**Background**
Operators of welding and palletising cells want one robot arm to serve several stations. They need a floor track for an industrial robot: a bed with a motor-driven carriage that carries the arm as a seventh axis. These operators run the cells two shifts a day and pay for their own repairs. It is a middle-priced product, and about 100 will be built a year.

**Goals**
- Carry 1,000 kg of arm, tool and load, with their common centre of mass up to 0.5 m from the foot's centre.
- Give at least 1 m of usable travel, and allow further sections to be joined on later.
- Reach 1 m/s and accelerate at 1.5 m/s².
- Lose no more than 0.2 mm on reversal.
- Stop before the ends from full speed, even if motion control fails.
- Be greased without anyone entering the fence.
- Let guides and drive be changed with the arm in place.

**Constraints**
- One section: at most 2.1 m long, 950 mm wide and 800 kg. Arm's foot at most 620 mm above the floor.
- Motor rated up to 4 kW, 380 V three-phase.
- Arm's foot, from its centre, across by along: eight 18 mm holes at ±240 by ±95 and ±285; four M16 threads at ±90 by ±285; two 10 mm pins at 33 and 147 by 278.
- The arm's cables travel with it: three of 14 mm, air 12 mm, data 11 mm, earth 5 mm.
- Indoor concrete floor, up to 10 mm out of level. Dust and some spatter; covers may be added later.
- A 100 kg fitter may stand in the bed.
- The maker is a machine builder with cutting, forming, welding, machining and painting in house, and suppliers for castings, mouldings, gears, heat treatment and motion components.

# The design

**What the arm puts on the bed**

The arm weighs 9.8 kN, and 0.5 m of offset makes a moment of 4.9 kN m. I allow 250 kg for carriage, riser and drive, so 1,250 kg moves.

Four guide blocks stand 570 mm apart across the track and 320 mm along it. With the arm leaning along the track, the worst block carries 3.1 + 4.9/(2 × 0.32) = 10.7 kN, and about 12 kN in the worst oblique direction. I buy size 45 profile rails with flanged blocks rated at 77.6 kN. The margin is for the arm's own emergency stops, whose moments the brief doesn't give. The same lean pulls each riser screw along one edge with 4.9/(4 × 0.47) = 2.6 kN, which is little for an M12.

With the arm leaning sideways, one beam takes 6.1 + 4.9/0.57 = 14.7 kN. A 100 x 150 x 8 hollow section in S235, on feet 690 mm apart, then sees about 18 MPa and sinks about 0.04 mm between them; the give of the feet comes on top. Strength is no issue; stiffness under the rails is what I pay for.

At 100 a year, a casting's pattern would be spread over few beds and would fix the length. I weld the bed from sawn sections and plate, stress-relieve it, and only then mill the rail and rack seats in one set-up. The seats start as 25 mm flat bar and end at 21 mm, with a 3 mm shoulder left standing to locate rails and rack.

Six feet each have an M20 jack screw between two hold-down studs. The 15 mm gap under each foot allows for the uneven floor. The floor plates are anchored: at peak the drive pushes the track along the floor with 9.5 kN, and friction under about 1,700 kg, at 0.4, holds only 6.7 kN.

**A rack off the middle, and a chain on its side**

A ball screw or belt would give the travel, but both are cut to length, so an extension would scrap them. A rack can be continued. I buy a hardened module 3 rack, 29 x 29 mm. The rails are ground to butt against the next section's, and the rack seat has threads for a 19-tooth filler piece.

The cables decide where the rack goes. For 14 mm cables I take a chain with a 100 mm bend radius. Standing upright, its loop is 2 × 100 + 50 = 250 mm high. There is 174 mm between floor sheet and carriage, and even at the brief's height limit there would be only 244. So the chain lies on its side, 91 mm high and 250 mm across the loop. A rack rib in the middle would leave bays of 200 mm. I move it 80 mm aside, which gives one bay of 280 mm for the chain and a narrow one for the switches. The chain slides on a galvanised sheet, where paint would wear off.

The bays are floored with 3 mm embossed DC01 sheet. A 100 kg fitter on a strip as wide as the 281 mm span, with welded edges, makes about 82 MPa; DC01 yields at 140 or more.

**The drive inside the riser**

A 24-tooth pinion has a pitch radius of 36 mm. Through a 10:1 planetary stage, 3,000 rpm gives 300 × 0.226 m a minute, or 1.13 m/s. Moving 1,250 kg at 2 m/s² takes 2.5 kN, or 2,500 × 0.036/(10 × 0.9) = 10 N m at the motor, before friction and rotor. A 4 kW servo motor gives 12.7 N m rated and 38 N m peak, which is 3.2 and 9.5 kN at the rack. At peak the pinion loads its shaft with 9.5/cos 20° = 10.1 kN; the gearbox is rated for 15.

I see two places for the motor. Outside a beam it could be changed with the arm on. But the thrust would then act some 0.33 m off centre and push each block sideways with about 4.9 kN, and rack and motor would lie among boots and spatter. Inside the riser the pitch line is 50 mm off centre, and that side force is 0.7 kN; the teeth's separating force adds 0.9 kN a block in either place. I choose the riser and accept that the arm must come off for a motor change. The unit then lifts out through the 285 mm opening, pinion included. Motor and gearbox share one housing, which stands 254 mm above its mounting face and ends 5 mm under the arm's foot; an adapter and coupling would add to that height.

The pinion is 16MnCr5, hobbed and case-hardened. An M12 screw and a 42CrMo4 end washer clamp it to the shaft's shoulder with about 65 kN. At a friction of 0.15 and a mean radius of 23 mm that carries 224 N m, twice the rated torque, without play. A key takes the rest of the 342 N m peak.

The gearbox sits on a milled C45 mount that slides 3 mm each way under the carriage. An adjuster block with a push screw and a pull screw sets the mesh to 0.12 mm of backlash, and four M12 screws then hold it. The gearbox's 3 arcmin add 0.03 mm.

The carriage is plasma-cut S235, milled from 30 to 28 mm. The riser is welded from 20 mm walls between two 30 mm plates, which are milled to 24 mm afterwards, so that both faces clean up after welding.

**Stopping before the ends**

Slow-down switches act 370 mm from the middle and the buffers stand at 600. At full speed a 50 ms delay uses 57 mm, and the remaining 173 mm need 3.7 m/s², or 4.6 kN. The motor's brake holds 8.9 kN. Past those switches the safety controller, in a separate cabinet, allows only 250 mm/s. From the overtravel switch at 578 mm, stopping short of the buffers takes about 4.1 kN. If a failed drive still pushes with 9.5 kN during the delay, the first stop needs 8.7 kN of the brake's 8.9, and in the second the carriage meets the buffers at 0.63 m/s.

The stop plates bear the motor's peak thrust. If one buffer met the carriage first and took all 9.5 kN, the 15 mm plate would see 313 MPa at its upper screws. S235 would yield, so these plates are S355.

**Putting it together and keeping it running**

The bed is levelled first, then rails and rack go down, and the rack's dowel holes are reamed in place. Switches and chain follow, then the blocks from the rails' ends. The carriage comes down with its drive fitted. Mesh, stops and cables are finished before the riser goes on. Two dowels off the middle let the riser on one way round only.

A 24 V pump in the riser greases the four blocks and a felt gear that wipes the rack. Its cartridge comes out through a window in the rear wall. Notches in the riser's flange leave the inner block screws free for a short key. With a stop plate off and the carriage propped, a block slides out under the standing arm.

**Against the brief**

- Load: met for the static case. Each arm's emergency-stop moment must still be checked.
- Two shifts a day: at a steady 12 kN the worst block lasts (77.6/12)³ × 50 = 13,500 km. The life of gearbox, rack and welds must be worked out from the buyer's cycle.
- Travel: met, 1,140 mm between software limits.
- Joining: met, once the stop plates are off at the joint. Rails and rack are prepared for it; chain and cables must be longer, and the switches move. The floor plates are 408 mm long, so the end ones reach 690 + 204 = 894 mm from the middle and stop 6 mm inside the bed; those of two sections lie 12 mm apart, and their anchors 100 mm. With 20 mm more at each end they would overlap by 28 mm. Also, 191 rack pitches make 1,800.13 mm against a bed of 1,800, so the next rack must be set with a gauge.
- Speed and acceleration: met by calculation between the slow-down switches, 1.13 m/s and 2 m/s²; in the last 200 mm of travel at each end only 0.25 m/s is allowed.
- Lost motion: 0.15 mm calculated where the mesh is set; the pinion's run-out of 0.06 and the seats' 0.05 out of parallel can add 2 × tan 20° × 0.11 = 0.08, which misses 0.2. So the mesh must be set at its loosest spot, which leaves 0.04 at the tightest, and be tested.
- Stopping: enough force by calculation if the drive goes dead at once, to be tested; missed near the ends if it pushes on, so overtravel switches and software limits must move inward. A full-speed impact, ½ × 1,250 × 1.13² = 800 J, is more than buffers and plates can take alone, so safety rests on the switches. If brake or pinion fails, the arm could go over the end: shock absorbers sized for this energy and the drive's push must replace the buffers, on stop plates to suit, at the cost of some spare travel. An arm's emergency stop may briefly make the brake slip, by a distance still to be worked out.
- Greasing: missed at cartridge changes, which need a visit inside the fence. The pump must stand outside it and feed the distributor by a tube in the chain, in place of the pump's cable; the pressure this takes has to be worked out.
- Repairs with the arm on: met for the guide blocks, to be tested for the rails, missed for the drive. The cure is the place outside a beam, under a cover, but it takes a new bed and carriage. The buyer must say: may the arm come off for a motor change, or shall the drive move?
- Size: met, 1,870 mm over the buffer studs, 858 mm wide, foot at 550 mm.
- Mass: about 700 kg estimated, to be weighed.
- Motor: met, 4 kW at 380 V.
- Arm's foot: met, all holes as given.
- Arm's cables: they have their lanes, but the chain's bend radius is only 7.1 diameters of the thickest, so the buyer must confirm that their type allows it, or chain and bay must grow.
- Floor: met, 15 mm of levelling downward and more upward.
- Fitter's weight: met by calculation.
- Covers: rails and rack are open to spatter as delivered; threads for cover brackets are there.
- Price: not costed.

One more doubt: near the low end, up to 535 mm of the chain's moving run leaves its sheet and hangs 1.8 mm above the treads. Its sag has to be tested; if it touches, the sheet must reach the low end.

The model that follows has none of these changes yet. Still to be done, all of it before release:

1. Size the end stops and place the overtravel switches for a runaway carriage.
2. Get the buyer's answers on the drive, the arm's cables and the working cycle.
3. Lay out the grease supply anew.
4. Build a first track, weigh it, cost it and do the tests and sums named above.

design.py (build123d, millimetres) builds the pieces and their assembly, and ends with product, the parts list, where each made piece names the folder of its shop programs. Its other words: bodies: what moves as one, the first standing still; joins: how the copies of a body hold; joints: a tree, each at 0 in the pose drawn; stops: copies that meet at the end of a range; loops: pins that close a linkage; couples: gears, screws, belts and cables; cables: drawn only; order: each copy with the way it comes from, and how far; show: about six seconds of the product at work; stands: false if it is held, hung or bolted down; mounted: what a wall, door or bench holds; limp: a chain's hinge; carries: the load of its use; yearly: how many are made in a year; spec: the ratings, loads, sizes and flows of such a product; drives: what moves each axis; tools: tool points with their payload; unit: two parts of one bought reducer or screw; tolerances: datums, sizes and fits that matter, by piece. Part 1 of 3:

FILE: design.py
"""Floor track for an industrial robot, 1,000 kg class. x runs across the bed, y along it, z up."""

import math

from build123d import *


# Fasteners, by thread
PITCH = {3: 0.5, 4: 0.7, 5: 0.8, 6: 1, 8: 1.25, 10: 1.5, 12: 1.75, 16: 2, 20: 2.5}
TAP_DRILL = {3: 2.5, 4: 3.3, 5: 4.2, 6: 5, 8: 6.8, 10: 8.5, 12: 10.2, 16: 14, 20: 17.5}
CLEAR = {3: 3.4, 4: 4.5, 5: 5.5, 6: 6.6, 8: 9, 10: 11, 12: 13.5, 20: 24}
SINK = {6: (11, 7), 8: (14, 9), 12: (20, 13)}  # counterbore: across, deep
CAP_HEAD = {3: (5.5, 2.5), 4: (7, 3), 5: (8.5, 4), 6: (10, 5), 8: (13, 6), 10: (16, 8), 12: (18, 10)}  # ISO 4762, class 12.9: head, key
HEXAGON = {8: (13, 5.3, 6.8), 12: (18, 7.5, 10.8), 20: (30, 12.5, 18)}  # across flats, bolt head, nut
WASHER = {5: (5.3, 10, 1), 12: (13, 24, 2.5), 20: (21, 37, 3)}  # ISO 7089
SPRING_WASHER = {12: (12.2, 18, 2.5), 20: (20.2, 30.6, 4.5)}  # DIN 7980
LEAD_IN = 0.5
EDGE_BREAK = 0.5  # on the cut edges of plates and sheets, for hands, cables and paint
THREAD_DEEP = {5: 12, 6: 14, 8: 16}  # blind threads

# Bed
BED_L, END_T = 1800, 20
TUBE_L = BED_L - 2 * END_T
BED_Z = 60
BEAM_X, BEAM_W, BEAM_H, BEAM_R = 275, 100, 150, 10
BEAM_WALL = 8
BEAM_TOP = BED_Z + BEAM_H
BEAM_TAPS = [(y, z) for y in (-760, 850) for z in (106, 128)]  # M6 in its inner face, for a cover's brackets
BAY = BEAM_X - BEAM_W / 2  # from the middle to a beam's inner face
CROSS_W, CROSS_H, CROSS_WALL, CROSS_R = 100, 50, 6, 8
DECK_Z = BED_Z + CROSS_H
RIB_X, RIB_W, RIB_H = 80, 50, BEAM_TOP - DECK_Z
SEAT_BAR, SEAT_T, SHOULDER_H = 25, 21, 3  # the flat as sawn, its milled seat, and the edge left standing
SEAT_Z = BEAM_TOP + SEAT_T
RAIL_SEAT_IN, RAIL_SEAT_OUT = 42, 28  # from the rail's middle
RACK_SEAT_IN, RACK_SEAT_OUT = 19, 26  # from the rack's back
GAUGE_X, GAUGE_Y = 13, 856  # M6, for the gauge that sets the rack's pitch at a joint of two beds
FILLER_Y, FILLER_THREAD = (790, 870), 14  # M8, for the rack of 19 teeth that bridges such a joint

# Floor sheets
FLOOR_T, FLOOR_GAP = 3, 1
RIB_LAP = 0.7  # each lies against its beam and reaches under the rib's round corner, which leaves a root gap of 1
FLOOR_Z = DECK_Z + FLOOR_T
FLOOR_L = TUBE_L - 2 * FLOOR_GAP
WIDE_X = (-BAY, RIB_X - RIB_W / 2 + RIB_LAP)
NARROW_X = (RIB_X + RIB_W / 2 - RIB_LAP, BAY)
TREAD_PITCH, TREAD_L, TREAD_W, TREAD_H = 44, 24, 4, 1.2
TREAD_MARGIN = 18
COLLAR_H = 2  # drawn down under each M5 hole, for a thread of one diameter

# Feet; the hold-down nuts are tightened to 90 N m, which the floor plates bear over their jack screws
FOOT_Y = (-690, 0, 690)
FOOT_L, FOOT_W, FOOT_T, FOOT_OUT = 240, 120, 25, 410
GUSSET_T, GUSSET_H, GUSSET_TOP, GUSSET_TOE = 15, 105, 18, 8
GUSSET_W = FOOT_OUT - BEAM_X - BEAM_W / 2
GUSSET_HOLE, GUSSET_HOLE_AT = 25, (30, 30)
JACK_X, JACK_L, STUD_Y, STUD_L = 372, 120, 54, 160
PAD_X, PAD_W, PAD_L, PAD_T, PAD_R = 366, 126, 408, 20, 25  # they end inside the bed, clear of the next bed's at a joint
ANCHOR_X, ANCHOR_Y = 395, 160

# Stops: they bear the drive's peak thrust, and a run-in at the safe speed to which the slow-down switches hold the carriage near the ends
STOP_T, STOP_Z, STOP_STEP, STOP_TOP, STOP_R = 15, 58, 215, 372, 8
STOP_W, STOP_OUT = 120, 102  # the leg's width; from the beam's middle to the head's outer edge
STOP_SCREWS = (60, 100)
STOP_HOLES = [(a * STOP_SCREWS[0] / 2, BED_Z + BEAM_H / 2 + b * STOP_SCREWS[1] / 2) for a in (-1, 1) for b in (-1, 1)]
STOP_SPARE = [(23, 343), (53, 343)]  # M6, for a cover's bracket
BUFFER_Z, BUFFER_D, BUFFER_L, BUFFER_STUD = 300, 50, 40, 35

# Guides: size 45 profile rail, flanged block of standard length, which leaves the buffers 18 of stroke before its grease nipple
RAIL_X, RAIL_W, RAIL_H, RAIL_WAIST = 285, 45, 38, 33
RAIL_L = BED_L - 0.2  # its ends are ground to butt on the next bed's rail; the play of its screws closes the gap
RAIL_PITCH, RAIL_HOLES, RAIL_HOLE, RAIL_SINK, RAIL_CAP_T = 105, 17, 14, 17, 4
RAIL_CAP_RING = 20.25  # over the ring that grips in the counterbore
RAIL_Y = [RAIL_PITCH * (i - RAIL_HOLES // 2) for i in range(RAIL_HOLES)]
CLAMP_Y = [320 * (i - 2.5) for i in range(6)]
CLAMP_HEAD, CLAMP_HEAD_H, CLAMP_THROW, CLAMP_L, CLAMP_THREAD = 12, 5, 0.5, 8, 10
CLAMP_X = -(RAIL_W + CLAMP_HEAD) / 2  # from the rail's middle: the head meets the rail at half its stroke, and has its whole throw in hand
CLAMP_LIFT = 0.5  # the head stays off the seat, so that it turns on until it grips
BLOCK_Y, BLOCK_W, BLOCK_BODY, BLOCK_H, BLOCK_GAP, BLOCK_FLANGE = 160, 120, 86, 60, 9.5, 22
BLOCK_STEEL, BLOCK_CAP, BLOCK_HOLES, BLOCK_PORT, BLOCK_PLAY = 97, 21, (100, 80), 50, 0.15
CAP_SCREWS, CAP_SINK, CAP_THREAD = [(-33, 38), (33, 38)], 4, 11  # M4, through each end cap
BLOCK_TOP = SEAT_Z + BLOCK_H

# Rack and pinion: module 3, 20 degrees, straight teeth
MODULE, PRESSURE = 3, 20
TOOTH = math.pi * MODULE
RACK_BACK, RACK_SIDE, RACK_TEETH, RACK_START = 76, 29, 172, -870
RACK_HOLE_X = 9  # from its back
RACK_DOWEL, RACK_DOWEL_L, RACK_DOWEL_IN = 8, 40, 15  # its blind hole is reamed through rack and seat together, once the rack's screws are tight
RACK_Y = [RACK_START + 62.5 + 125 * i for i in range(13)]
RACK_DOWEL_Y = [RACK_Y[0] - 31, RACK_Y[-1] + 31]
PITCH_LINE = RACK_BACK - RACK_SIDE + MODULE
PINION_TEETH, BACKLASH = 24, 0.1  # a tooth, as hobbed; the motor mount sets the mesh to 0.12 in all, which takes up the 0.06 of run-out that hardening leaves
PINION_R = MODULE * PINION_TEETH / 2
DRIVE_X = PITCH_LINE - PINION_R

# Carriage; its sizes count from the middle of its top face
POSE = -15
PLATE_W, PLATE_L, PLATE_R, PLATE_RAW, PLATE_T, PLATE_STEP = 710, 520, 2, 30, 28, 4
PLATE_Z = BLOCK_TOP - PLATE_STEP + PLATE_T
UNDER_Z = PLATE_Z - PLATE_T
BLOCK_EDGE, BLOCK_FLOAT = RAIL_X - BLOCK_W / 2, 1  # the blocks on the rack's side bear on a shoulder; the others float
BLOCK_SCREWS = [(sx * RAIL_X + a * BLOCK_HOLES[0] / 2, sy * BLOCK_Y + b * BLOCK_HOLES[1] / 2) for sx in (1, -1) for sy in (-1, 1) for a in (-1, 1) for b in (-1, 1)]
TRAVEL = BED_L / 2 - BUFFER_L - PLATE_L / 2  # from the middle to each pair of buffers

# Riser
RISER_H, RISER_PLATE, RISER_T, WALL_T = 235, 30, 24, 20  # top and flange are milled from 30 to 24 after welding, so that both faces clean up where the weldment has drawn
WALL_H = RISER_H - 2 * RISER_T
TOP_W, TOP_L, TOP_R, TOP_OPENING = 540, 630, 15, 285
TOP_HOLE_X, TOP_HOLE_Y, TOP_HOLE_D = 240, 285, 18
TOP_HOLES = [(s * TOP_HOLE_X, y) for s in (-1, 1) for y in (-TOP_HOLE_Y, -95, 95, TOP_HOLE_Y)]
TOP_TAPS = [(x, s * TOP_HOLE_Y) for s in (-1, 1) for x in (-90, 90)]  # M16
TOP_DOWELS, TOP_DOWEL = [(33, 278), (147, 278)], 10
FLANGE_W, FLANGE_L, FLANGE_R = 496, 520, 12
FLANGE_OPENING = (296, 344)
NOTCH_X, NOTCH_Y = 218, (96, 114, 204, 222)  # they free the inner block screws, so that a block is changed with the riser on
FLANGE_X, FLANGE_Y, FLANGE_MID = 220, 235, 80
RISER_SCREWS = [(x, s * FLANGE_Y) for s in (-1, 1) for x in (-FLANGE_X, -FLANGE_MID, FLANGE_MID, FLANGE_X)] + [(s * FLANGE_X, y) for s in (-1, 1) for y in (-FLANGE_MID, FLANGE_MID)]
RISER_DOWEL_X, RISER_DOWEL_Y = 205, 20  # off the middle, so that the riser goes on one way round only
RISER_DOWEL, RISER_DOWEL_L, RISER_DOWEL_IN = 12, 28, 18
RISER_DOWEL_DEEP, RISER_DOWEL_SLOT, RISER_PLAY = 14, 16, 0.03  # in the flange
WALL_X, WALL_Y = 162, 185  # inner faces
WALL_FOOT, WALL_HEAD = 216, 262
WINDOW_X, WINDOW_Z, WINDOW_R, MULLION = 135, (35, 150), 15, 60
WEB_FOOT, WEB_HEAD = 32, 93

# Drive: a planetary servo gear motor in one housing, whose sun sits in the motor's shaft, so that it needs no adapter or coupling.
# It stands upright in the riser, and with the arm off it lifts out through the opening, pinion and all
MOUNT_W, MOUNT_L, MOUNT_T, MOUNT_CORNER, MOUNT_PLAY = 160, 250, 20, 10, 0.5
MOUNT_SCREWS, MOUNT_SHIFT = (110, 210), 3  # four M12 in slots; the mesh is set by 3 each way
GUIDE_W, GUIDE_R = 176, 9  # the recess that the mount slides in
GEARBOX_SIDE, GEARBOX_FLANGE, GEARBOX_PILOT, GEARBOX_PCD = 142, 12, 130, 165  # the square output flange of frame 142, for four M10
REGISTER = GEARBOX_PILOT + 0.1  # milled; the mesh is set by the mount, so that the pilot needs no closer fit
DRIVE_D, GEARBOX_H, GEARBOX_NOSE, GEARBOX_OPENING = 140, 82, 20, 156
GEARBOX_SCREWS = [(GEARBOX_PCD / 2 * math.cos(a), GEARBOX_PCD / 2 * math.sin(a)) for a in (math.radians(45 + 90 * i) for i in range(4))]
BEARING, BEARING_Z = (50, 80, 20), (-8, 22)  # tapered roller bearings 32010, back to back, 61 kN; the peak thrust puts 19 kN on the lower one
SEAL_T = 8
SUN_TEETH, RING_TEETH, GEARBOX_MODULE, SUN_SHANK = 12, 108, 1, 16
PLANET_TEETH = (RING_TEETH - SUN_TEETH) // 2
RATIO = 1 + RING_TEETH / SUN_TEETH
PLANET_ORBIT, PLANET_Z, PLANET_W, PLANET_PIN = GEARBOX_MODULE * (SUN_TEETH + PLANET_TEETH) / 2, 49, 22, 16
SHAFT_D, SHAFT_SHOULDER, SHAFT_L, FIT = 40, 22, 36, 0.02  # the shoulder lies under the gearbox's face
# The pinion slides on by hand, h7 in H6, so that no press loads the gearbox's bearings. Its screw, at 120 N m, clamps it to the degreased
# shoulder with 65 kN: friction carries 220 N m, twice the rated torque, without play, and the key the rest of the peak
KEY_W, KEY_H, KEY_L, KEY_SUNK, KEYWAY_DEEP, KEYWAY_R = 12, 8, 32, 5, 3.3, 0.5  # DIN 6885 A
PINION_W, PINION_L, PINION_HUB, HUB_R = 30, 38, 60, 0.8
PINION_Z = BLOCK_TOP - SHAFT_SHOULDER - PINION_L
END_WASHER_D, END_WASHER_T = 52, 6  # under the screw's head
END_WASHER_H = END_WASHER_T + SINK[12][1]  # its rim stands round the head, so that the clamp force doesn't dish it
MOTOR_Z = BLOCK_TOP + GEARBOX_H
STATOR_D, STATOR_BORE, STACK_Z, AIR_GAP = 130, 82, (22, 92), 0.7
MOTOR_BEARING, MOTOR_BEARING_Z = (25, 52, 15), (2, 99)
BRAKE_Z, DISC_Z, MOTOR_REAR, MOTOR_H = 116, (141, 145), 150, 172  # the last two: the tops of the case and of the encoder's cover
MOTOR_NM, MOTOR_PEAK_NM, BRAKE_NM, MOTOR_RPM, EFFICIENCY = 12.7, 38, 32, 3000, 0.9
SOCKET_X, SOCKET_Y, POWER_Z, SIGNAL_Z, PLUG_L = -90, -30, 85, 130, 55  # on the motor; the thread starts at SOCKET_Y
ADJUSTER_X, ADJUSTER_W, ADJUSTER_L, ADJUSTER_H = -96, 25, 90, 20
ADJUSTER_FIX, ADJUSTER_Y, ADJUSTER_DROP = 12, 32, 8  # its fixing screws; the push and pull screws, and their axis under the plate

# Lubrication with fluid grease NLGI 00
FELT_TEETH, FELT_W, FELT_Y = 18, 25, 85
FELT_X = PITCH_LINE - MODULE * FELT_TEETH / 2
AXLE_D, AXLE_JOURNAL, AXLE_COLLAR, AXLE_COLLAR_H, AXLE_FLATS, AXLE_STUD = 12, 29, 20, 13, 17, 16
AXLE_RELIEF, AXLE_BORE_DEEP, AXLE_TAP, AXLE_PORT, AXLE_PLAY = (7.7, 3), 20, 8, 3, 0.1
CIRCLIP_Z, CIRCLIP_T, CIRCLIP_GROOVE, FELT_WASHER = 1.5, 1, (11.5, 1.1), (12, 18, 1)  # DIN 471 and DIN 988, size 12
FELT_Z = CIRCLIP_Z + CIRCLIP_T + FELT_WASHER[2]
AXLE_PORT_Z = FELT_Z + FELT_W / 2
AXLE_TOP = AXLE_JOURNAL + AXLE_COLLAR_H
AXLE_Z = BLOCK_TOP - MOUNT_T - AXLE_TOP  # its lower end
PUMP_AT, PUMP_SIDE, PUMP_SCREWS = (116, 140), 56, [(-22, -22), (22, 22)]
METER_AT, METER_SCREWS, METER_PORTS = (-20, 146), [(-38, 0), (38, 0)], [13 * i for i in range(-2, 3)]
UNIT_H, PORT_H = 25, 16  # under the units' screw heads; their glands and ports over the plate
TUBE_HOLE_X, TUBE_HOLE_Y, TUBE_HOLE = 134, 82, 22
ELBOW_H, ELBOW_REACH = 12, 18.5

# Energy chain: it lies on its side in the wide bay, where a bend of 7 diameters for cables of 14 has room
SHEET_T, FLAG_T, STAND_T = 3, 4, 6
BEND_R = {SHEET_T: 3, FLAG_T: 4, STAND_T: 8}
CHAIN_R, CHAIN_PITCH, CHAIN_LINKS = 100, 56, 17
CHAIN_W, CHAIN_H, CHAIN_ROOM = 50, 91, (35, 75)  # as it lies: across, high, and inside
CHAIN_X, CHAIN_Y, CHAIN_Z = 25, -25, FLOOR_Z + SHEET_T  # its first pin; the last has the same y on the carriage
LINK_T, LINK_PLAY, LINK_RELIEF, LINK_BAR, LINK_PIN = (CHAIN_H - CHAIN_ROOM[1]) / 2, 0.2, 18, 14, 12
LINK_PEG, LINK_PEG_R, LINK_SWING = 6, 16, (-1, 33)  # a peg in a curved slot stops each link, straight and bent
SHELVES, SHELF_T, ROW = (23.5, 41, 58.5, 76), 2, 9.25  # every other link parts the room into an inner and an outer row of five lanes
LANES = {"power": (-ROW, 15, 13), "encoder": (ROW, 15, 8), "pump": (ROW, 67, 5), "earth": (ROW, 80, 5)}  # toward the bend's centre, height, the cable's diameter
ARM_LANES = [(-ROW, 32, 14), (-ROW, 50, 14), (-ROW, 67, 14), (ROW, 32, 12), (ROW, 50, 11), (-ROW, 80, 5)]  # three motor cables, air, data and earth, which come with the arm
CHAIN_END_L, CHAIN_LUG, CHAIN_EAR = 36, 22, 37  # an end bracket; the lug on its inner side, and the line of its screws
FIXED_HOLES, MOVING_HOLES = (3, 23), (55, 78)  # along the fixed end's lug, and up the moving end's
GLIDE_X, GLIDE_Y, GLIDE_R = (-210, 50), (-90, 765), 10  # the sheet that it slides on; the moving run hangs clear of the treads before it
GLIDE_TAPS = [(-110, -78), (-195, 752), (35, 752)]
HANGER_X, HANGER_W, HANGER_DROP, HANGER_REACH, HANGER_SLOT = -127, 46, 127, 36, 9.5  # the moving end's bracket
HANGER_Y = CHAIN_Y - CHAIN_END_L  # its face
HANGER_SCREWS = [(HANGER_X + s * 13, HANGER_Y - 26) for s in (-1, 1)]
BUSH_AT, BUSH_D, BUSH_BORE, BUSH_BARB, BUSH_PLAY = (-110, -134), 64, 58, 0.6, 0.2  # it passes the arm's cables too, and their plugs

# Switches
# From SLOW_DOWN on, the safety controller allows SLOW_SPEED; a carriage that comes in at full speed is braked in 175 mm, 50 ms of delay included
SLOW_DOWN, SLOW_SPEED = 370, 250
SOFT_LIMIT, OVERTRAVEL = 570, 578  # from the limit switch the drive stops SLOW_SPEED in 18 mm, the same delay included, short of the buffers
SWITCH_X, SWITCH_L, SWITCH_TOP, SWITCH_GAP = 207, 50, 210, 2  # its nuts set the gap, its bracket's slots the place
SWITCH_PLUG_DROP, SWITCH_PLUG_REACH = 13, 28
FLAG_ENDS, FLAG_X, FLAG_TOP, FLAG_TOE = (-220, 60), 194, 26, 26  # it covers a slow-down switch all the way into the buffers; FLAG_X: its web
FLAG_L, FLAG_Y = FLAG_ENDS[1] - FLAG_ENDS[0], sum(FLAG_ENDS) / 2
FLAG_SCREWS = [(FLAG_X - 17, FLAG_Y + s * 100) for s in (-1, 1)]
SWITCHES = [(FLAG_ENDS[0] - OVERTRAVEL, 1), (FLAG_ENDS[0] - SLOW_DOWN, 1), (FLAG_ENDS[1] + SLOW_DOWN, -1), (FLAG_ENDS[1] + OVERTRAVEL, -1)]  # y, and the way that its lead leaves
STAND_W, STAND_H, STAND_BACK, STAND_TOP, STAND_FOOT, STAND_SCREWS, STAND_SLOT = 24, 77, 24, 14, 62, (26, 48), (13, 6.6)  # a switch's bracket
SLOT_WASHER = (5.3, 15, 2)  # DIN 7349

# Wiring
BOX_AT, BOX_SIZE, BOX_SCREWS = (122, 22), (45, 50, 34), [(-16, -19), (16, 19)]
EARTH_AT, BED_EARTH_AT, SUPPLY_EARTH_AT = (-20, -160), (-40, -190), (-50, -325)
LUG_L, LUG_Z, LUG_T, TOOTHED_WASHER = 13.7, 2.8, 1, (5.3, 10, 0.6)
PANEL_W, PANEL_FOOT, PANEL_SCREWS = 84, 34, [(s * 24, -22) for s in (-1, 1)]  # both socket plates
PANEL_AT, PANEL_H, SWITCH_PANEL_AT, SWITCH_PANEL_H = (8, -300), 74, (164, -450), 44  # the chain's in the wide bay, the switches' in the narrow one
BIG_SOCKETS, BIG_SOCKET_HOLE, BIG_SOCKET_SCREWS = [(s * 20, 32) for s in (1, -1)], 23.5, 25  # M23, square flange behind the plate
BIG_SOCKET_FLANGE, BIG_SOCKET_L = 5, 55  # from the plate's back to the end of its gland
SMALL_SOCKET_HOLE, SMALL_SOCKET_L = 10.2, 12  # M8, with M10 x 0.75 in the plate
PUMP_SOCKET, SWITCH_SOCKETS = (0, 61), [(18 * (i - 1.5), 31) for i in range(4)]
CLIP_W, CLIP_WALL, CLIP_LEGS, CLIP_REACH = 12, 2.3, 1.6, {5: 11.5, 8: 12.5}  # P-clips; from the bundle to the screw, by size
LEAD_CLIPS, PUMP_CLIP = [(213, y) for y in (-505, -320, -105, 110, 325)], (BOX_AT[0], -86)  # on the floor; on the carriage
ZERO_X, ZERO_Y, ZERO_SIZE, ZERO_SCREW, ZERO_LINE = RACK_BACK + GAUGE_X, 230, (20, 50, 25), 15, 0.6
RACK_SEAT_TAPS = [(GAUGE_X, y) for y in (-GAUGE_Y, POSE + ZERO_Y - ZERO_SCREW, POSE + ZERO_Y + ZERO_SCREW, GAUGE_Y)]
STAND_TAPS = [(SWITCH_X, y + way * s) for y, way in SWITCHES for s in STAND_SCREWS]
PANEL_TAPS, SWITCH_PANEL_TAPS = ([(at[0] + x, at[1] + y) for x, y in PANEL_SCREWS] for at in (PANEL_AT, SWITCH_PANEL_AT))
CHAIN_TAPS = [(CHAIN_X - CHAIN_EAR, CHAIN_Y - CHAIN_PITCH + y) for y in FIXED_HOLES]
CLIP_TAPS, PUMP_CLIP_TAP = [(x - CLIP_REACH[8], y) for x, y in LEAD_CLIPS], (PUMP_CLIP[0] + CLIP_REACH[5], PUMP_CLIP[1])
WIDE_TAPS, NARROW_TAPS = [*PANEL_TAPS, *CHAIN_TAPS, *GLIDE_TAPS, BED_EARTH_AT, SUPPLY_EARTH_AT], [*STAND_TAPS, *SWITCH_PANEL_TAPS, *CLIP_TAPS]
WIDE_SMOOTH = [(*GLIDE_X, *GLIDE_Y), (SUPPLY_EARTH_AT[0], GLIDE_X[1], PANEL_AT[1] - PANEL_FOOT, GLIDE_Y[0])]  # the floor has no treads under what is screwed to it
NARROW_SMOOTH = [(SWITCH_X - STAND_W / 2, BAY, SWITCHES[0][0] - STAND_BACK, SWITCHES[3][0] + STAND_BACK), (*NARROW_X, SWITCH_PANEL_AT[1] - PANEL_FOOT, SWITCH_PANEL_AT[1])]
UNIT_TAPS = [(at[0] + x, at[1] + y) for at, screws in ((PUMP_AT, PUMP_SCREWS), (METER_AT, METER_SCREWS), (BOX_AT, BOX_SCREWS)) for x, y in screws]
MOUNT_SLOTS = [(DRIVE_X + a * MOUNT_SCREWS[0] / 2, b * MOUNT_SCREWS[1] / 2) for a in (-1, 1) for b in (-1, 1)]
ADJUSTER_TAPS = [(ADJUSTER_X, s * ADJUSTER_FIX) for s in (-1, 1)]
POINTER_TAPS = [(ZERO_X, ZERO_Y + s * ZERO_SCREW) for s in (-1, 1)]
TUBE_HOLES = [(s * TUBE_HOLE_X, TUBE_HOLE_Y) for s in (-1, 1)]
RISER_DOWELS = [(s * RISER_DOWEL_X, RISER_DOWEL_Y) for s in (-1, 1)]

UP = (Align.CENTER, Align.CENTER, Align.MIN)
DOWN = (Align.CENTER, Align.CENTER, Align.MAX)


def grid(dx, dy):
    """The four corners of a rectangle about the origin."""
    return [(a * dx / 2, b * dy / 2) for a in (-1, 1) for b in (-1, 1)]


def blind_thread(d, depth=None):
    """A blind tapped hole down from z = 0, drilled three pitches deeper than its thread."""
    depth = depth or THREAD_DEEP[d]
    with BuildPart(mode=Mode.PRIVATE) as hole:
        Cylinder(d / 2, depth, align=DOWN)
        Cylinder(TAP_DRILL[d] / 2, depth + 3 * PITCH[d], align=DOWN)
    return hole.part


def turned(*profile):
    """The solid that a profile of (radius, z) sweeps about z."""
    with BuildPart(mode=Mode.PRIVATE) as part:
        with BuildSketch(Plane.XZ):
            Polygon(*profile, align=None)
        revolve(axis=Axis.Z)
    return part.part


def dowel_hole(d, depth):
    """A blind reamed hole down from z = 0, with its lead-in and the drill's point."""
    return turned((0, 0), (d / 2 + LEAD_IN, 0), (d / 2, -LEAD_IN), (d / 2, -depth), (0, -depth - 0.3 * d))


def tube(w, h, wall, r, length):
    """Rectangular hollow section along y, standing on z = 0."""
    with BuildPart(mode=Mode.PRIVATE) as part:
        with BuildSketch(Plane.XZ):
            with Locations((0, h / 2)):
                RectangleRounded(w, h, r)
                RectangleRounded(w - 2 * wall, h - 2 * wall, r - wall, mode=Mode.SUBTRACT)
        extrude(amount=length / 2, both=True)
    return part.part


# ---- Bed weldment; its weld beads are left undrawn


def make_beam():
    with BuildPart() as beam:
        add(tube(BEAM_W, BEAM_H, BEAM_WALL, BEAM_R, TUBE_L))
        with Locations(*[(RAIL_X - BEAM_X, y, BEAM_H) for y in RAIL_Y]):  # room for the rail screws' tap; they vent the tube
            Hole(RAIL_HOLE / 2, 2 * BEAM_WALL)
        with Locations(*[Location((-BEAM_W / 2, y, z), (0, -90, 0)) for y, z in BEAM_TAPS]):
            Hole(6 / 2, 2 * BEAM_WALL)
    return beam.part


def make_end_cap():
    with BuildPart() as cap:
        with BuildSketch():
            Rectangle(BEAM_W, BEAM_H)
        extrude(amount=END_T)
        with Locations(*grid(*STOP_SCREWS)):
            Hole(12 / 2)
    return cap.part


def make_end_cross_plate():
    half = RIB_W / 2 + EDGE_BREAK  # inside its broken edges, the stem covers the rib's sawn end
    deck, left, right = FLOOR_Z - BED_Z, RIB_X - half, RIB_X + half
    with BuildPart() as plate:
        with BuildSketch():
            Polygon((-BAY, 0), (BAY, 0), (BAY, deck), (right, deck), (right, BEAM_H), (left, BEAM_H), (left, deck), (-BAY, deck), align=None)
        extrude(amount=END_T)
        chamfer(plate.edges().filter_by(Plane.XY), EDGE_BREAK)
    return plate.part


def make_cross_member():
    with BuildPart() as member:
        add(tube(CROSS_W, CROSS_H, CROSS_WALL, CROSS_R, 2 * BAY))
        Hole(CLEAR[5] / 2, 2 * CROSS_WALL)  # vent
    return member.part


def make_rack_rib():
    with BuildPart() as rib:
        add(tube(RIB_W, RIB_H, CROSS_WALL, CROSS_R, TUBE_L))
        with Locations(*[(RACK_BACK - RACK_HOLE_X - RIB_X, y, RIB_H) for y in RACK_Y]):  # room for the tap
            Hole(CLEAR[8] / 2, 2 * CROSS_WALL)
    return rib.part


def make_rail_seat():
    """Origin: under the rail's middle."""
    edge = RAIL_W / 2
    with BuildPart() as seat:
        with BuildSketch(Plane.XZ):
            Polygon((-RAIL_SEAT_IN, 0), (RAIL_SEAT_OUT, 0), (RAIL_SEAT_OUT, SEAT_T + SHOULDER_H), (edge, SEAT_T + SHOULDER_H), (edge, SEAT_T), (-RAIL_SEAT_IN, SEAT_T), align=None)
        extrude(amount=BED_L / 2, both=True)
        with Locations(*[(0, y) for y in RAIL_Y]):
            Hole(12 / 2)
        with Locations(*[(CLAMP_X, y, SEAT_T) for y in CLAMP_Y]):
            add(blind_thread(6, CLAMP_THREAD), mode=Mode.SUBTRACT)
    return seat.part


def make_rack_seat():
    """Origin: under the rack's back."""
    top = SEAT_T + SHOULDER_H
    with BuildPart() as seat:
        with BuildSketch(Plane.XZ):
            Polygon((-RACK_SEAT_IN, 0), (RACK_SEAT_OUT, 0), (RACK_SEAT_OUT, top), (0, top), (0, SEAT_T), (-RACK_SEAT_IN, SEAT_T), align=None)
        extrude(amount=BED_L / 2, both=True)
        ends = seat.faces().filter_by(Plane.XZ).edges()  # they stand open at the ends of the bed
        chamfer([e for e in ends if round(e.length) > SHOULDER_H], EDGE_BREAK)
        with Locations(*[(-RACK_HOLE_X, y) for y in RACK_Y]):
            Hole(8 / 2)
        with Locations(*[(-RACK_HOLE_X, y, SEAT_T) for y in RACK_DOWEL_Y]):
            add(dowel_hole(RACK_DOWEL - FIT, RACK_DOWEL_IN + 1), mode=Mode.SUBTRACT)
        with Locations(*[(-RACK_HOLE_X, y, SEAT_T) for y in FILLER_Y]):
            add(blind_thread(8, FILLER_THREAD), mode=Mode.SUBTRACT)
            CounterSinkHole(8 / 2, 8 / 2 + LEAD_IN, FILLER_THREAD, counter_sink_angle=90)
        with Locations(*[(x, y, top) for x, y in RACK_SEAT_TAPS]):
            add(blind_thread(6), mode=Mode.SUBTRACT)
            CounterSinkHole(6 / 2, 6 / 2 + LEAD_IN, THREAD_DEEP[6], counter_sink_angle=90)
    return seat.part


def treads(span, bare):
    """(x, y, angle) of each tread on a floor sheet, but for the bare patches (x0, x1, y0, y1)."""
    middle, step = sum(span) / 2, TREAD_PITCH / 2
    across, along = (int((size / 2 - TREAD_MARGIN) // step) for size in (span[1] - span[0], FLOOR_L))
    spots = [(middle + i * step, j * step, 45 if i % 2 else -45) for i in range(-across, across + 1) for j in range(-along, along + 1) if (i + j) % 2 == 0]
    return [(x, y, a) for x, y, a in spots if not any(x0 - TREAD_MARGIN < x < x1 + TREAD_MARGIN and y0 - TREAD_MARGIN < y < y1 + TREAD_MARGIN for x0, x1, y0, y1 in bare)]


def floor_sheet(span, bare, taps):
    with BuildPart() as tread:
        with BuildSketch():
            Rectangle(TREAD_L + 2 * TREAD_H, TREAD_W + 2 * TREAD_H)
        extrude(amount=TREAD_H, taper=45)
    with BuildPart() as sheet:
        with Locations((sum(span) / 2, 0)):
            Box(span[1] - span[0], FLOOR_L, FLOOR_T, align=UP)
        chamfer(sheet.edges().filter_by(Plane.XY), EDGE_BREAK)
        with Locations(*taps):
            Cylinder((5 + FLOOR_T) / 2, COLLAR_H, align=DOWN)
        fillet(sheet.edges().group_by(Axis.Z)[0], EDGE_BREAK)  # the collars' rims draw in as they are formed
        with Locations(*taps):
            Hole(5 / 2, 2 * FLOOR_T)
        for z, mode in ((FLOOR_T, Mode.ADD), (0, Mode.SUBTRACT)):  # each tread stands on a pit of its own shape
            add([Location((x, y, z), angle) * tread.part for x, y, angle in treads(span, bare)], clean=False, mode=mode)
    return sheet.part


def make_wide_floor_sheet():
    return floor_sheet(WIDE_X, WIDE_SMOOTH, WIDE_TAPS)


def make_narrow_floor_sheet():
    return floor_sheet(NARROW_X, NARROW_SMOOTH, NARROW_TAPS)


def make_foot_base():
    """Origin: under the jack screw."""
    with BuildPart() as base:
        with Locations((FOOT_OUT - FOOT_W / 2 - JACK_X, 0)):
            Box(FOOT_W, FOOT_L, FOOT_T, align=UP)
        Hole(20 / 2)
        with Locations((0, -STUD_Y), (0, STUD_Y)):
            Hole(CLEAR[20] / 2)
    return base.part


def make_gusset():
    with BuildPart() as gusset:
        with BuildSketch():
            Polygon((0, 0), (GUSSET_W, 0), (GUSSET_W, GUSSET_TOE), (GUSSET_TOP, GUSSET_H), (0, GUSSET_H), align=None)
            with Locations(GUSSET_HOLE_AT):
                Circle(GUSSET_HOLE / 2, mode=Mode.SUBTRACT)
        extrude(amount=GUSSET_T)
    return gusset.part


def make_floor_plate():
    """Origin: under the jack screw."""
    with BuildPart() as plate:
        with BuildSketch():
            with Locations((PAD_X - JACK_X, 0)):
                RectangleRounded(PAD_W, PAD_L, PAD_R)
        extrude(amount=PAD_T)
        chamfer(plate.edges().filter_by(Plane.XY), EDGE_BREAK)
        with Locations((0, -STUD_Y), (0, STUD_Y)):
            Hole(20 / 2)
        with Locations(*[(ANCHOR_X - JACK_X, s * ANCHOR_Y) for s in (-1, 1)]):  # for M20 chemical anchors
            Hole(CLEAR[20] / 2)
    return plate.part


# ---- Stops


def make_stop_plate():
    """x from the beam's middle outward, y from the floor."""
    half = STOP_W / 2
    with BuildPart() as plate:
        with BuildSketch() as outline:
            Polygon((-half, STOP_Z), (half, STOP_Z), (half, STOP_STEP), (STOP_OUT, STOP_STEP), (STOP_OUT, STOP_TOP), (-half, STOP_TOP), align=None)
            fillet([v for v in outline.vertices() if (v.X, v.Y) != (half, STOP_STEP)], STOP_R)
        extrude(amount=STOP_T)
        chamfer(plate.edges().filter_by(Plane.XY), EDGE_BREAK)
        with Locations((0, BUFFER_Z), *STOP_HOLES):
            Hole(CLEAR[12] / 2)
        with Locations(*STOP_SPARE):
            Hole(6 / 2)
    return plate.part


def make_buffer():
    with BuildPart() as pad:
        with Locations((0, 0, 3)):
            Cylinder(BUFFER_D / 2, BUFFER_L - 3, align=UP)
        fillet(pad.edges().sort_by(Axis.Z)[-1], 4)
    return pad.part


def make_buffer_stud():
    with BuildPart() as stud:
        Cylinder(BUFFER_D / 2, 3, align=UP)
        Cylinder(12 / 2, BUFFER_STUD, align=DOWN)
        chamfer(stud.edges().sort_by(Axis.Z)[0], 1.5)
    return stud.part


# ---- Guides and rack


def rail_section(length, play=0):
    w, waist, h = RAIL_W / 2 + play, RAIL_WAIST / 2 + play, RAIL_H
    with BuildPart(mode=Mode.PRIVATE) as bar:
        with BuildSketch(Plane.XZ):
            Polygon((0, 0), (w - 1, 0), (w, 1), (w, 15), (waist, 21), (waist, 25), (w, 30), (w, h - 3 + play), (w - 3, h + play), (0, h + play), align=None)
            mirror(about=Plane.YZ)
        extrude(amount=length / 2, both=True)
    return bar.part


def make_guide_rail():
    with BuildPart() as rail:
        add(rail_section(RAIL_L))
        with Locations(*[(0, y, RAIL_H) for y in RAIL_Y]):
            CounterBoreHole(RAIL_HOLE / 2, SINK[12][0] / 2, RAIL_SINK)
    return rail.part


def make_rail_cap():
    r = SINK[12][0] / 2 - 0.05
    with BuildPart() as cap:
        add(turned((0, 0), (r, 0), (r, -1), (RAIL_CAP_RING / 2, -1), (RAIL_CAP_RING / 2, -1.5), (r, -2.5), (r, LEAD_IN - RAIL_CAP_T), (r - LEAD_IN, -RAIL_CAP_T), (0, -RAIL_CAP_T)))
    return cap.part


def make_rail_clamp_screw():
    with BuildPart() as screw:
        with Locations((0, CLAMP_THROW)):
            Cylinder(CLAMP_HEAD / 2, CLAMP_HEAD_H, align=UP)
        chamfer(screw.edges().sort_by(Axis.Z)[-1], LEAD_IN)
        Cylinder(6 / 2, CLAMP_L, align=DOWN)
        with BuildSketch(Plane.XY.offset(CLAMP_HEAD_H)):
            RegularPolygon(4 / 2, 6, major_radius=False)
        extrude(amount=-3, mode=Mode.SUBTRACT)
    return screw.part


def make_guide_block():
    """Origin: on the rail's seat."""
    with BuildPart() as block:
        with Locations((0, 0, BLOCK_H)):
            Box(BLOCK_BODY, BLOCK_STEEL, BLOCK_H - BLOCK_GAP, align=DOWN)
            Box(BLOCK_W, BLOCK_STEEL, BLOCK_FLANGE, align=DOWN)
        chamfer(block.edges().filter_by(Axis.Y).group_by(Axis.Z)[-1], 1)
        add(rail_section(BLOCK_STEEL, BLOCK_PLAY), mode=Mode.SUBTRACT)
        with Locations(*[(x, y, BLOCK_H) for x, y in grid(*BLOCK_HOLES)]):
            Hole(12 / 2, BLOCK_FLANGE)
        with Locations(*[Location((x, s * BLOCK_STEEL / 2, z), (-90 * s, 0, 0)) for x, z in CAP_SCREWS for s in (-1, 1)]):
            Hole(4 / 2, CAP_THREAD)
    return block.part


def make_block_end_cap():
    """Ball return and wiper; the grease port looks along +y."""
    with BuildPart() as cap:
        with Locations((0, 0, BLOCK_GAP)):
            Box(BLOCK_BODY - 2, BLOCK_CAP, BLOCK_H - BLOCK_GAP - 1.5, align=UP)
        chamfer(cap.edges().filter_by(Axis.Y), 3)
        add(rail_section(BLOCK_CAP, BLOCK_PLAY), mode=Mode.SUBTRACT)
        with Locations(Location((0, BLOCK_CAP / 2, BLOCK_PORT), (-90, 0, 0))):
            Hole(6 / 2, 8)
        with Locations(*[Location((x, BLOCK_CAP / 2, z), (-90, 0, 0)) for x, z in CAP_SCREWS]):
            CounterBoreHole(CLEAR[4] / 2, 4, CAP_SINK)
    return cap.part


def make_rack():
    """Origin: its back, at its first end; the teeth look along -x."""
    slope, line = math.tan(math.radians(PRESSURE)), MODULE - RACK_SIDE
    tip, root = TOOTH / 4 - MODULE * slope, TOOTH / 4 + 1.25 * MODULE * slope
    flank = [(line + 1.25 * MODULE, -root), (line - MODULE, -tip), (line - MODULE, tip), (line + 1.25 * MODULE, root)]
    teeth = [(x, (i + 0.5) * TOOTH + y) for i in range(RACK_TEETH) for x, y in flank]
    with BuildPart() as rack:
        with BuildSketch():
            Polygon((0, 0), (0, RACK_TEETH * TOOTH), (flank[0][0], RACK_TEETH * TOOTH), *teeth[::-1], (flank[0][0], 0), align=None)
        extrude(amount=RACK_SIDE)
        chamfer(rack.edges().filter_by(Axis.Y).group_by(Axis.Z)[0].sort_by(Axis.X)[-1], 1)
        with Locations(*[(-RACK_HOLE_X, y - RACK_START, RACK_SIDE) for y in RACK_Y]):
            CounterBoreHole(CLEAR[8] / 2, SINK[8][0] / 2, SINK[8][1])
        with Locations(*[(-RACK_HOLE_X, y - RACK_START) for y in RACK_DOWEL_Y]):
            Hole((RACK_DOWEL - FIT) / 2)
    return rack.part


def make_rack_dowel():
    with BuildPart() as pin:
        add(make_dowel(RACK_DOWEL, RACK_DOWEL_L))
        with Locations((0, 0, RACK_DOWEL_L)):  # for the puller
            add(blind_thread(5, 8), mode=Mode.SUBTRACT)
    return pin.part


# ---- Riser weldment; its weld beads are left undrawn


def make_riser_top():
    with BuildPart() as top:
        with BuildSketch():
            RectangleRounded(TOP_W, TOP_L, TOP_R)
            Circle(TOP_OPENING / 2, mode=Mode.SUBTRACT)
        extrude(amount=RISER_T)
        chamfer(top.edges().filter_by(Plane.XY), EDGE_BREAK)
        for d, spots in ((TOP_HOLE_D, TOP_HOLES), (16, TOP_TAPS), (TOP_DOWEL, TOP_DOWELS)):
            with Locations(*[(x, y, RISER_T) for x, y in spots]):
                CounterSinkHole(d / 2, d / 2 + LEAD_IN, counter_sink_angle=90)
    return top.part


def make_riser_flange():
    with BuildPart() as flange:
        with BuildSketch() as outline:
            RectangleRounded(FLANGE_W, FLANGE_L, FLANGE_R)
            RectangleRounded(*FLANGE_OPENING, FLANGE_R, mode=Mode.SUBTRACT)
            for sx, sy in grid(2, 2):
                corners = [(sx * x, sy * y) for x, y in zip((FLANGE_W / 2, NOTCH_X, NOTCH_X, FLANGE_W / 2), NOTCH_Y)]
                Polygon(*corners[:: -int(sx * sy)], align=None, mode=Mode.SUBTRACT)
            fillet([v for v in outline.vertices() if round(abs(v.Y)) in NOTCH_Y], FLANGE_R)
        extrude(amount=RISER_T)
        chamfer(flange.edges().filter_by(Plane.XY), EDGE_BREAK)
        with Locations(*RISER_SCREWS):
            Hole(CLEAR[12] / 2)
        with Locations(Location((*RISER_DOWELS[1], 0), (180, 0, 0))):  # a hole and a slot for the two dowels
            add(dowel_hole(RISER_DOWEL + RISER_PLAY, RISER_DOWEL_DEEP), mode=Mode.SUBTRACT)
        with BuildSketch():
            with Locations(RISER_DOWELS[0]):
                SlotOverall(RISER_DOWEL_SLOT, RISER_DOWEL + 2 * RISER_PLAY)
        extrude(amount=RISER_DOWEL_DEEP, mode=Mode.SUBTRACT)
    return flange.part


def cross_wall(windows):
    """A wall across the riser, whose ends are ribs; windows: (x0, x1)."""
    with BuildPart() as wall:
        with BuildSketch():
            Polygon((-WALL_FOOT, 0), (WALL_FOOT, 0), (WALL_HEAD, WALL_H), (-WALL_HEAD, WALL_H), align=None)
            for x0, x1 in windows:
                with Locations(((x0 + x1) / 2, sum(WINDOW_Z) / 2)):
                    RectangleRounded(x1 - x0, WINDOW_Z[1] - WINDOW_Z[0], WINDOW_R, mode=Mode.SUBTRACT)
        extrude(amount=WALL_T)
        chamfer(wall.edges().filter_by(Plane.XY), EDGE_BREAK)
    return wall.part


def make_riser_front_wall():
    return cross_wall([(-WINDOW_X, WINDOW_X)])


def make_riser_rear_wall():
    return cross_wall([(-WINDOW_X, -MULLION / 2), (MULLION / 2, WINDOW_X)])


def make_riser_side_wall():
    with BuildPart() as wall:
        with BuildSketch():
            Rectangle(2 * WALL_Y, WALL_H, align=(Align.CENTER, Align.MIN))
        extrude(amount=WALL_T)
    return wall.part


def make_riser_rib():
    with BuildPart() as rib:
        with BuildSketch():
            Polygon((0, 0), (WEB_FOOT, 0), (WEB_HEAD, WALL_H), (0, WALL_H), align=None)
        extrude(amount=WALL_T)
    return rib.part


# ---- Standard fasteners


def make_cap_screw(d, length):
    head, key = CAP_HEAD[d]
    with BuildPart() as screw:
        add(turned((0, -length), (d / 2 - 0.6, -length), (d / 2, 0.6 - length), (d / 2, 0), (head / 2, 0), (head / 2, 0.9 * d), (head / 2 - 0.1 * d, d), (0, d)))
        with BuildSketch(Plane.XY.offset(d)):
            RegularPolygon(key / 2, 6, major_radius=False)
        extrude(amount=-0.55 * d, mode=Mode.SUBTRACT)
    return screw.part


def make_set_screw(d, length):
    with BuildPart() as screw:
        add(make_stud(d, length))
        with BuildSketch():
            RegularPolygon(d / 4, 6, major_radius=False)
        extrude(amount=-0.6 * d, mode=Mode.SUBTRACT)
    return screw.part


def hexagon(flats, height):
    with BuildPart(mode=Mode.PRIVATE) as part:
        with BuildSketch():
            RegularPolygon(flats / 2, 6, major_radius=False)
        extrude(amount=height)
        r, c = flats / 2 - 0.1, 0.06 * flats
        add(turned((0, 0), (r, 0), (r + 1.7 * c, c), (r + 1.7 * c, height - c), (r, height), (0, height)), mode=Mode.INTERSECT)
    return part.part


def make_hex_bolt(d, length):
    with BuildPart() as bolt:
        add(hexagon(*HEXAGON[d][:2]))
        Cylinder(d / 2, length, align=DOWN)
        chamfer(bolt.edges().sort_by(Axis.Z)[0], 0.6)
    return bolt.part


def make_nut(d, height=None):
    with BuildPart() as nut:
        add(hexagon(HEXAGON[d][0], height or HEXAGON[d][2]))
        Hole(d / 2)
    return nut.part


def make_ring(bore, outside, height):
    with BuildPart() as ring:
        Cylinder(outside / 2, height, align=UP)
        Hole(bore / 2)
    return ring.part


def make_spring_washer(d):
    bore, outside, height = SPRING_WASHER[d]
    with BuildPart() as washer:
        add(make_ring(bore, outside, height))
        with Locations(Location((outside / 2, 0, height / 2), (30, 0, 0))):
            Box(outside / 2, 0.5, 4 * height, mode=Mode.SUBTRACT)
    return washer.part


def make_stud(d, length):
    with BuildPart() as stud:
        Cylinder(d / 2, length, align=DOWN)
        chamfer(stud.edges().filter_by(GeomType.CIRCLE), 0.6)
    return stud.part


def make_dowel(d, length):
    with BuildPart() as pin:
        Cylinder(d / 2, length, align=UP)
        chamfer(pin.edges().filter_by(GeomType.CIRCLE), d / 10)
    return pin.part


# ---- Carriage and drive


def make_carriage_plate():
    with BuildPart() as plate:
        with BuildSketch():
            RectangleRounded(PLATE_W, PLATE_L, PLATE_R)
        extrude(amount=PLATE_STEP - PLATE_T)
        chamfer(plate.edges().filter_by(Plane.XY), EDGE_BREAK)
        with Locations((BLOCK_FLOAT / 2, 0, -PLATE_T)):  # it keeps its full thickness between the seats of the blocks
            Box(2 * BLOCK_EDGE - BLOCK_FLOAT, PLATE_L, PLATE_STEP + EDGE_BREAK, align=UP)
        chamfer(plate.edges().group_by(Axis.Z)[0], EDGE_BREAK)
        with BuildSketch(Plane.XY.offset(-PLATE_T)):  # guide of the motor mount
            with Locations((DRIVE_X, 0)):
                RectangleRounded(GUIDE_W, MOUNT_L, GUIDE_R)
        extrude(amount=PLATE_STEP, mode=Mode.SUBTRACT)
        with BuildSketch():  # ways for gearbox, clamp screws and cables
            with Locations((DRIVE_X, 0)):
                RectangleRounded(GEARBOX_OPENING, GEARBOX_OPENING, FLANGE_R)
            with Locations(*MOUNT_SLOTS):
                SlotCenterToCenter(2 * MOUNT_SHIFT, CLEAR[12])
            with Locations(BUSH_AT):
                Circle(BUSH_D / 2)
            with Locations(*TUBE_HOLES):
                Circle(TUBE_HOLE / 2)
        extrude(amount=-PLATE_T, mode=Mode.SUBTRACT)
        chamfer(plate.faces().sort_by(Axis.Z)[-1].inner_wires().sort_by(SortBy.LENGTH)[-1].edges(), EDGE_BREAK)
        with Locations(*BLOCK_SCREWS):
            CounterBoreHole(CLEAR[12] / 2, SINK[12][0] / 2, SINK[12][1])
            CounterSinkHole(SINK[12][0] / 2, SINK[12][0] / 2 + EDGE_BREAK, SINK[12][1], counter_sink_angle=90)
        with Locations(*RISER_SCREWS):
            Hole(12 / 2)
        with Locations(*RISER_DOWELS):
            add(dowel_hole(RISER_DOWEL - FIT, RISER_DOWEL_IN), mode=Mode.SUBTRACT)
        with Locations(*UNIT_TAPS, PUMP_CLIP_TAP, EARTH_AT):
            add(blind_thread(5), mode=Mode.SUBTRACT)
        for d, spots in ((5, FLAG_SCREWS + HANGER_SCREWS), (6, POINTER_TAPS), (8, ADJUSTER_TAPS)):
            with Locations(*[Location((x, y, -PLATE_T), (180, 0, 0)) for x, y in spots]):
                add(blind_thread(d), mode=Mode.SUBTRACT)
    return plate.part


def make_motor_mount():
    """Origin: on the gearbox's axis and face."""
    with BuildPart() as mount:
        Box(MOUNT_W, MOUNT_L - MOUNT_PLAY, MOUNT_T, align=DOWN)
        chamfer(mount.edges().filter_by(Axis.Z), MOUNT_CORNER)
        chamfer(mount.faces().sort_by(Axis.Z)[-1].edges(), LEAD_IN)
        CounterSinkHole(REGISTER / 2, REGISTER / 2 + LEAD_IN, counter_sink_angle=90)
        with Locations(*grid(*MOUNT_SCREWS)):
            Hole(12 / 2)
        with Locations((FELT_X - DRIVE_X, FELT_Y), *GEARBOX_SCREWS):
            Hole(10 / 2)
        with Locations(Location((-MOUNT_W / 2, ADJUSTER_Y, -PLATE_STEP - ADJUSTER_DROP), (0, -90, 0))):
            add(blind_thread(8), mode=Mode.SUBTRACT)
    return mount.part


def make_adjuster_block():
    with BuildPart() as block:
        Box(ADJUSTER_W, ADJUSTER_L, ADJUSTER_H, align=DOWN)
        with Locations(*[Location((0, s * ADJUSTER_FIX, -ADJUSTER_H), (180, 0, 0)) for s in (-1, 1)]):
            CounterBoreHole(CLEAR[8] / 2, SINK[8][0] / 2, SINK[8][1])
        for y, d in ((-ADJUSTER_Y, 8), (ADJUSTER_Y, CLEAR[8])):  # the push screw's thread; the pull screw passes
            with Locations(Location((0, y, -ADJUSTER_DROP), (0, 90, 0))):
                Cylinder(d / 2, ADJUSTER_W, mode=Mode.SUBTRACT)
    return block.part


def gear_face(teeth, backlash):
    """Involute spur gear with a tooth on +x."""
    r, pressure = MODULE * teeth / 2, math.radians(PRESSURE)
    base, root, tip = r * math.cos(pressure), r - 1.25 * MODULE, r + MODULE

    def half(radius):
        roll = math.acos(min(base / radius, 1))
        return (TOOTH / 2 - backlash) / (2 * r) + math.tan(pressure) - pressure - math.tan(roll) + roll

    def at(radius, angle):
        return radius * math.cos(angle), radius * math.sin(angle)

    radii = [base + (tip - base) * (k / 5) ** 1.5 for k in range(6)]
    with BuildSketch(mode=Mode.PRIVATE) as face:
        with BuildLine():
            for i in range(teeth):
                a, step = 2 * math.pi * i / teeth, 2 * math.pi / teeth
                for s in (-1, 1):
                    Line(at(root, a + s * half(base)), at(base, a + s * half(base)))
                    Spline(*[at(q, a + s * half(q)) for q in radii])
                ThreePointArc(at(tip, a - half(tip)), at(tip, a), at(tip, a + half(tip)))
                ThreePointArc(at(root, a + half(base)), at(root, a + step / 2), at(root, a + step - half(base)))
        make_face()
    return face.sketch

def make_pinion():
    with BuildPart() as pinion:
        extrude(gear_face(PINION_TEETH, BACKLASH), amount=PINION_W)
        Cylinder(PINION_HUB / 2, PINION_L, align=UP)
        fillet([e for e in pinion.edges().filter_by(GeomType.CIRCLE).filter_by_position(Axis.Z, PINION_W, PINION_W) if e.is_closed], HUB_R)
        add(turned((0, 0), (SHAFT_D / 2 + LEAD_IN, 0), (SHAFT_D / 2, LEAD_IN), (SHAFT_D / 2, PINION_L - 1), (SHAFT_D / 2 + 1, PINION_L), (0, PINION_L)), mode=Mode.SUBTRACT)
        with BuildSketch():
            RectangleRounded(SHAFT_D / 2 + KEYWAY_DEEP, KEY_W + FIT, KEYWAY_R, align=(Align.MIN, Align.CENTER))
        extrude(amount=PINION_L, mode=Mode.SUBTRACT)
    return pinion.part


def make_end_washer():
    with BuildPart() as washer:
        Cylinder(END_WASHER_D / 2, END_WASHER_H, align=UP)
        chamfer(washer.edges().filter_by(GeomType.CIRCLE).sort_by(Axis.Z)[0], 1)
        with Locations(Rot(180, 0, 0)):
            CounterBoreHole(CLEAR[12] / 2, SINK[12][0] / 2, SINK[12][1])
    return washer.part


def make_key():
    with BuildPart() as key:
        with BuildSketch():
            SlotOverall(KEY_L, KEY_W)
        extrude(amount=KEY_H)
        chamfer(key.faces().sort_by(Axis.Z)[0].edges() + key.faces().sort_by(Axis.Z)[-1].edges(), LEAD_IN)
    return key.part


def make_gearbox_housing():
    """Output flange, bearing seats and ring gear; origin on its face."""
    ring, pilot, seat = GEARBOX_MODULE * RING_TEETH / 2, GEARBOX_PILOT / 2 - FIT / 2, BEARING[1] / 2
    low, high, room = BEARING_Z[0] + BEARING[2], BEARING_Z[1], BEARING_Z[1] + BEARING[2]
    with BuildPart() as housing:
        with BuildSketch():
            RectangleRounded(GEARBOX_SIDE, GEARBOX_SIDE, 10)
        extrude(amount=GEARBOX_FLANGE)
        add(turned((0, -GEARBOX_NOSE), (pilot - 1, -GEARBOX_NOSE), (pilot, 1 - GEARBOX_NOSE), (pilot, 0), (DRIVE_D / 2, 0), (DRIVE_D / 2, GEARBOX_H), (0, GEARBOX_H)))
        add(turned((0, -GEARBOX_NOSE), (seat, -GEARBOX_NOSE), (seat, low), (seat - 4, low), (seat - 4, high), (seat, high), (seat, room), (ring, room), (ring, GEARBOX_H), (0, GEARBOX_H)), mode=Mode.SUBTRACT)
        with Locations(*GEARBOX_SCREWS):
            Hole(CLEAR[10] / 2)
    return housing.part


def make_gearbox_output():
    r, journal, end, top = (SHAFT_D - FIT) / 2, BEARING[0] / 2, -SHAFT_SHOULDER - SHAFT_L, PLANET_Z + PLANET_W + 0.5
    low, high = BEARING_Z[0] - 0.1, BEARING_Z[1] + BEARING[2] + 0.1
    with BuildPart() as output:
        add(turned((0, end), (r - 1, end), (r, end + 1), (r, -SHAFT_SHOULDER), (journal, -SHAFT_SHOULDER), (journal, low - 3), (journal + 4, low - 3), (journal + 4, low), (journal - FIT, low),
                   (journal - FIT, high), (journal + 4, high), (journal + 4, high + 1), (48, high + 1), (48, PLANET_Z - 0.5), (0, PLANET_Z - 0.5)))
        with Locations((0, 0, PLANET_Z - 1)):
            with PolarLocations(PLANET_ORBIT, 3):
                Cylinder(PLANET_PIN / 2 - FIT, PLANET_W + 2, align=UP)
        add(turned((15, top), (48, top), (48, top + 6), (15, top + 6)))
        with BuildSketch(Plane.YZ.offset(SHAFT_D / 2 - KEY_SUNK)):
            with Locations((0, end + SHAFT_L / 2)):
                SlotOverall(KEY_L, KEY_W - FIT, rotation=90)
        extrude(amount=KEY_H, mode=Mode.SUBTRACT)
        with Locations((0, 0, end)):
            Cylinder(12 / 2, 28, align=UP, mode=Mode.SUBTRACT)
    return output.part


def make_gearbox_seal():
    """DIN 3760 A: a steel ring in rubber, and the lip with its garter spring."""
    r, h, w = BEARING[0] / 2, (BEARING[1] - BEARING[0]) / 2, SEAL_T
    ring = [(0.93, 0), (1, 0.1), (1, 0.9), (0.93, 1), (0.76, 1), (0.72, 0.95), (0.72, 0.28)]
    lip = [(0.3, 0.28), (0.25, 0.42), (0.3, 0.56), (0.3, 0.76), (0.36, 0.8), (0.36, 0.88), (0.3, 0.95), (0.23, 0.95), (0, 0.72), (0.205, 0.28), (0.22, 0)]
    with BuildPart() as seal:
        with BuildSketch(Plane.XZ):
            Polygon(*[(r + a * h, b * w) for a, b in ring], *[(r + a * w, b * w) for a, b in lip], align=None)
            with Locations((r + 0.34 * w, 0.66 * w)):
                Circle(0.07 * w)
        revolve(axis=Axis.Z)
    return seal.part


def make_gearbox_planet():
    return make_ring(PLANET_PIN, GEARBOX_MODULE * PLANET_TEETH - 0.2, PLANET_W)


def make_gearbox_sun():
    """Sun gear, and the shank by which it sits in the motor's shaft."""
    sun, neck, top = GEARBOX_MODULE * SUN_TEETH / 2, PLANET_Z + PLANET_W + 2, GEARBOX_H + STACK_Z[0]
    with BuildPart() as shaft:
        add(turned((0, PLANET_Z), (sun, PLANET_Z), (sun, neck), (SUN_SHANK / 2, neck), (SUN_SHANK / 2, top), (0, top)))
    return shaft.part


def make_motor_housing():
    """Origin: on the gearbox's back."""
    r, seat, (front, rear), width = DRIVE_D / 2, MOTOR_BEARING[1] / 2, MOTOR_BEARING_Z, MOTOR_BEARING[2]
    room, boss = STATOR_D / 2, seat + 6
    with BuildPart() as housing:
        add(turned((0, 0), (r, 0), (r, MOTOR_REAR - 2), (r - 2, MOTOR_REAR), (0, MOTOR_REAR)))
        for z in (POWER_Z, SIGNAL_Z):  # two angled M23 sockets
            with Locations((SOCKET_X - 14, 0, z)):
                Box(14 - SOCKET_X, 28, 28, align=(Align.MIN, Align.CENTER, Align.CENTER))
            with Locations(Location((SOCKET_X, 0, z), (90, 0, 0))):
                Cylinder(23 / 2, 10 - SOCKET_Y, align=UP)
        add(turned((0, 0), (22, 0), (22, front), (seat, front), (seat, front + width), (boss, front + width), (boss, 8), (room, 8), (room, BRAKE_Z - 10), (boss, BRAKE_Z - 10), (boss, rear), (seat, rear),
                   (seat, rear + width), (22, rear + width), (22, BRAKE_Z), (room - 2, BRAKE_Z), (room - 2, MOTOR_REAR), (0, MOTOR_REAR)), mode=Mode.SUBTRACT)
    return housing.part


def make_motor_stator():
    bore, r, (low, high) = STATOR_BORE / 2, STATOR_D / 2, STACK_Z
    with BuildPart() as stator:
        add(turned((bore, low), (r, low), (r, high), (bore, high)))
        add(turned((bore + 3, low - 12), (r - 4, low - 12), (r - 4, high + 12), (bore + 3, high + 12)))  # the ends of its windings
    return stator.part


def make_motor_rotor():
    """Shaft, magnet pack and brake disc."""
    seat, pack, (low, high) = MOTOR_BEARING[0] / 2 - FIT, STATOR_BORE / 2 - AIR_GAP, STACK_Z
    front, rear = MOTOR_BEARING_Z[0] + MOTOR_BEARING[2] + 0.1, MOTOR_BEARING_Z[1] - 0.1
    with BuildPart() as rotor:
        add(turned((0, low), (SUN_SHANK / 2, low), (SUN_SHANK / 2, -2), (seat, -2), (seat, front), (16, front), (16, low), (pack, low), (pack, high), (16, high), (16, rear), (seat, rear),
                   (seat, DISC_Z[0]), (52, DISC_Z[0]), (52, DISC_Z[1]), (10, DISC_Z[1]), (10, MOTOR_REAR), (4, MOTOR_REAR), (4, MOTOR_REAR + 11), (0, MOTOR_REAR + 11)))
    return rotor.part


def make_motor_brake():
    """Magnet with springs and armature under the disc, counter plate over it."""
    low, high = DISC_Z[0] - 0.2, DISC_Z[1] + 0.2
    with BuildPart() as brake:
        add(turned((21, BRAKE_Z), (61, BRAKE_Z), (61, MOTOR_REAR), (21, MOTOR_REAR), (21, high), (54, high), (54, low), (21, low)))
    return brake.part
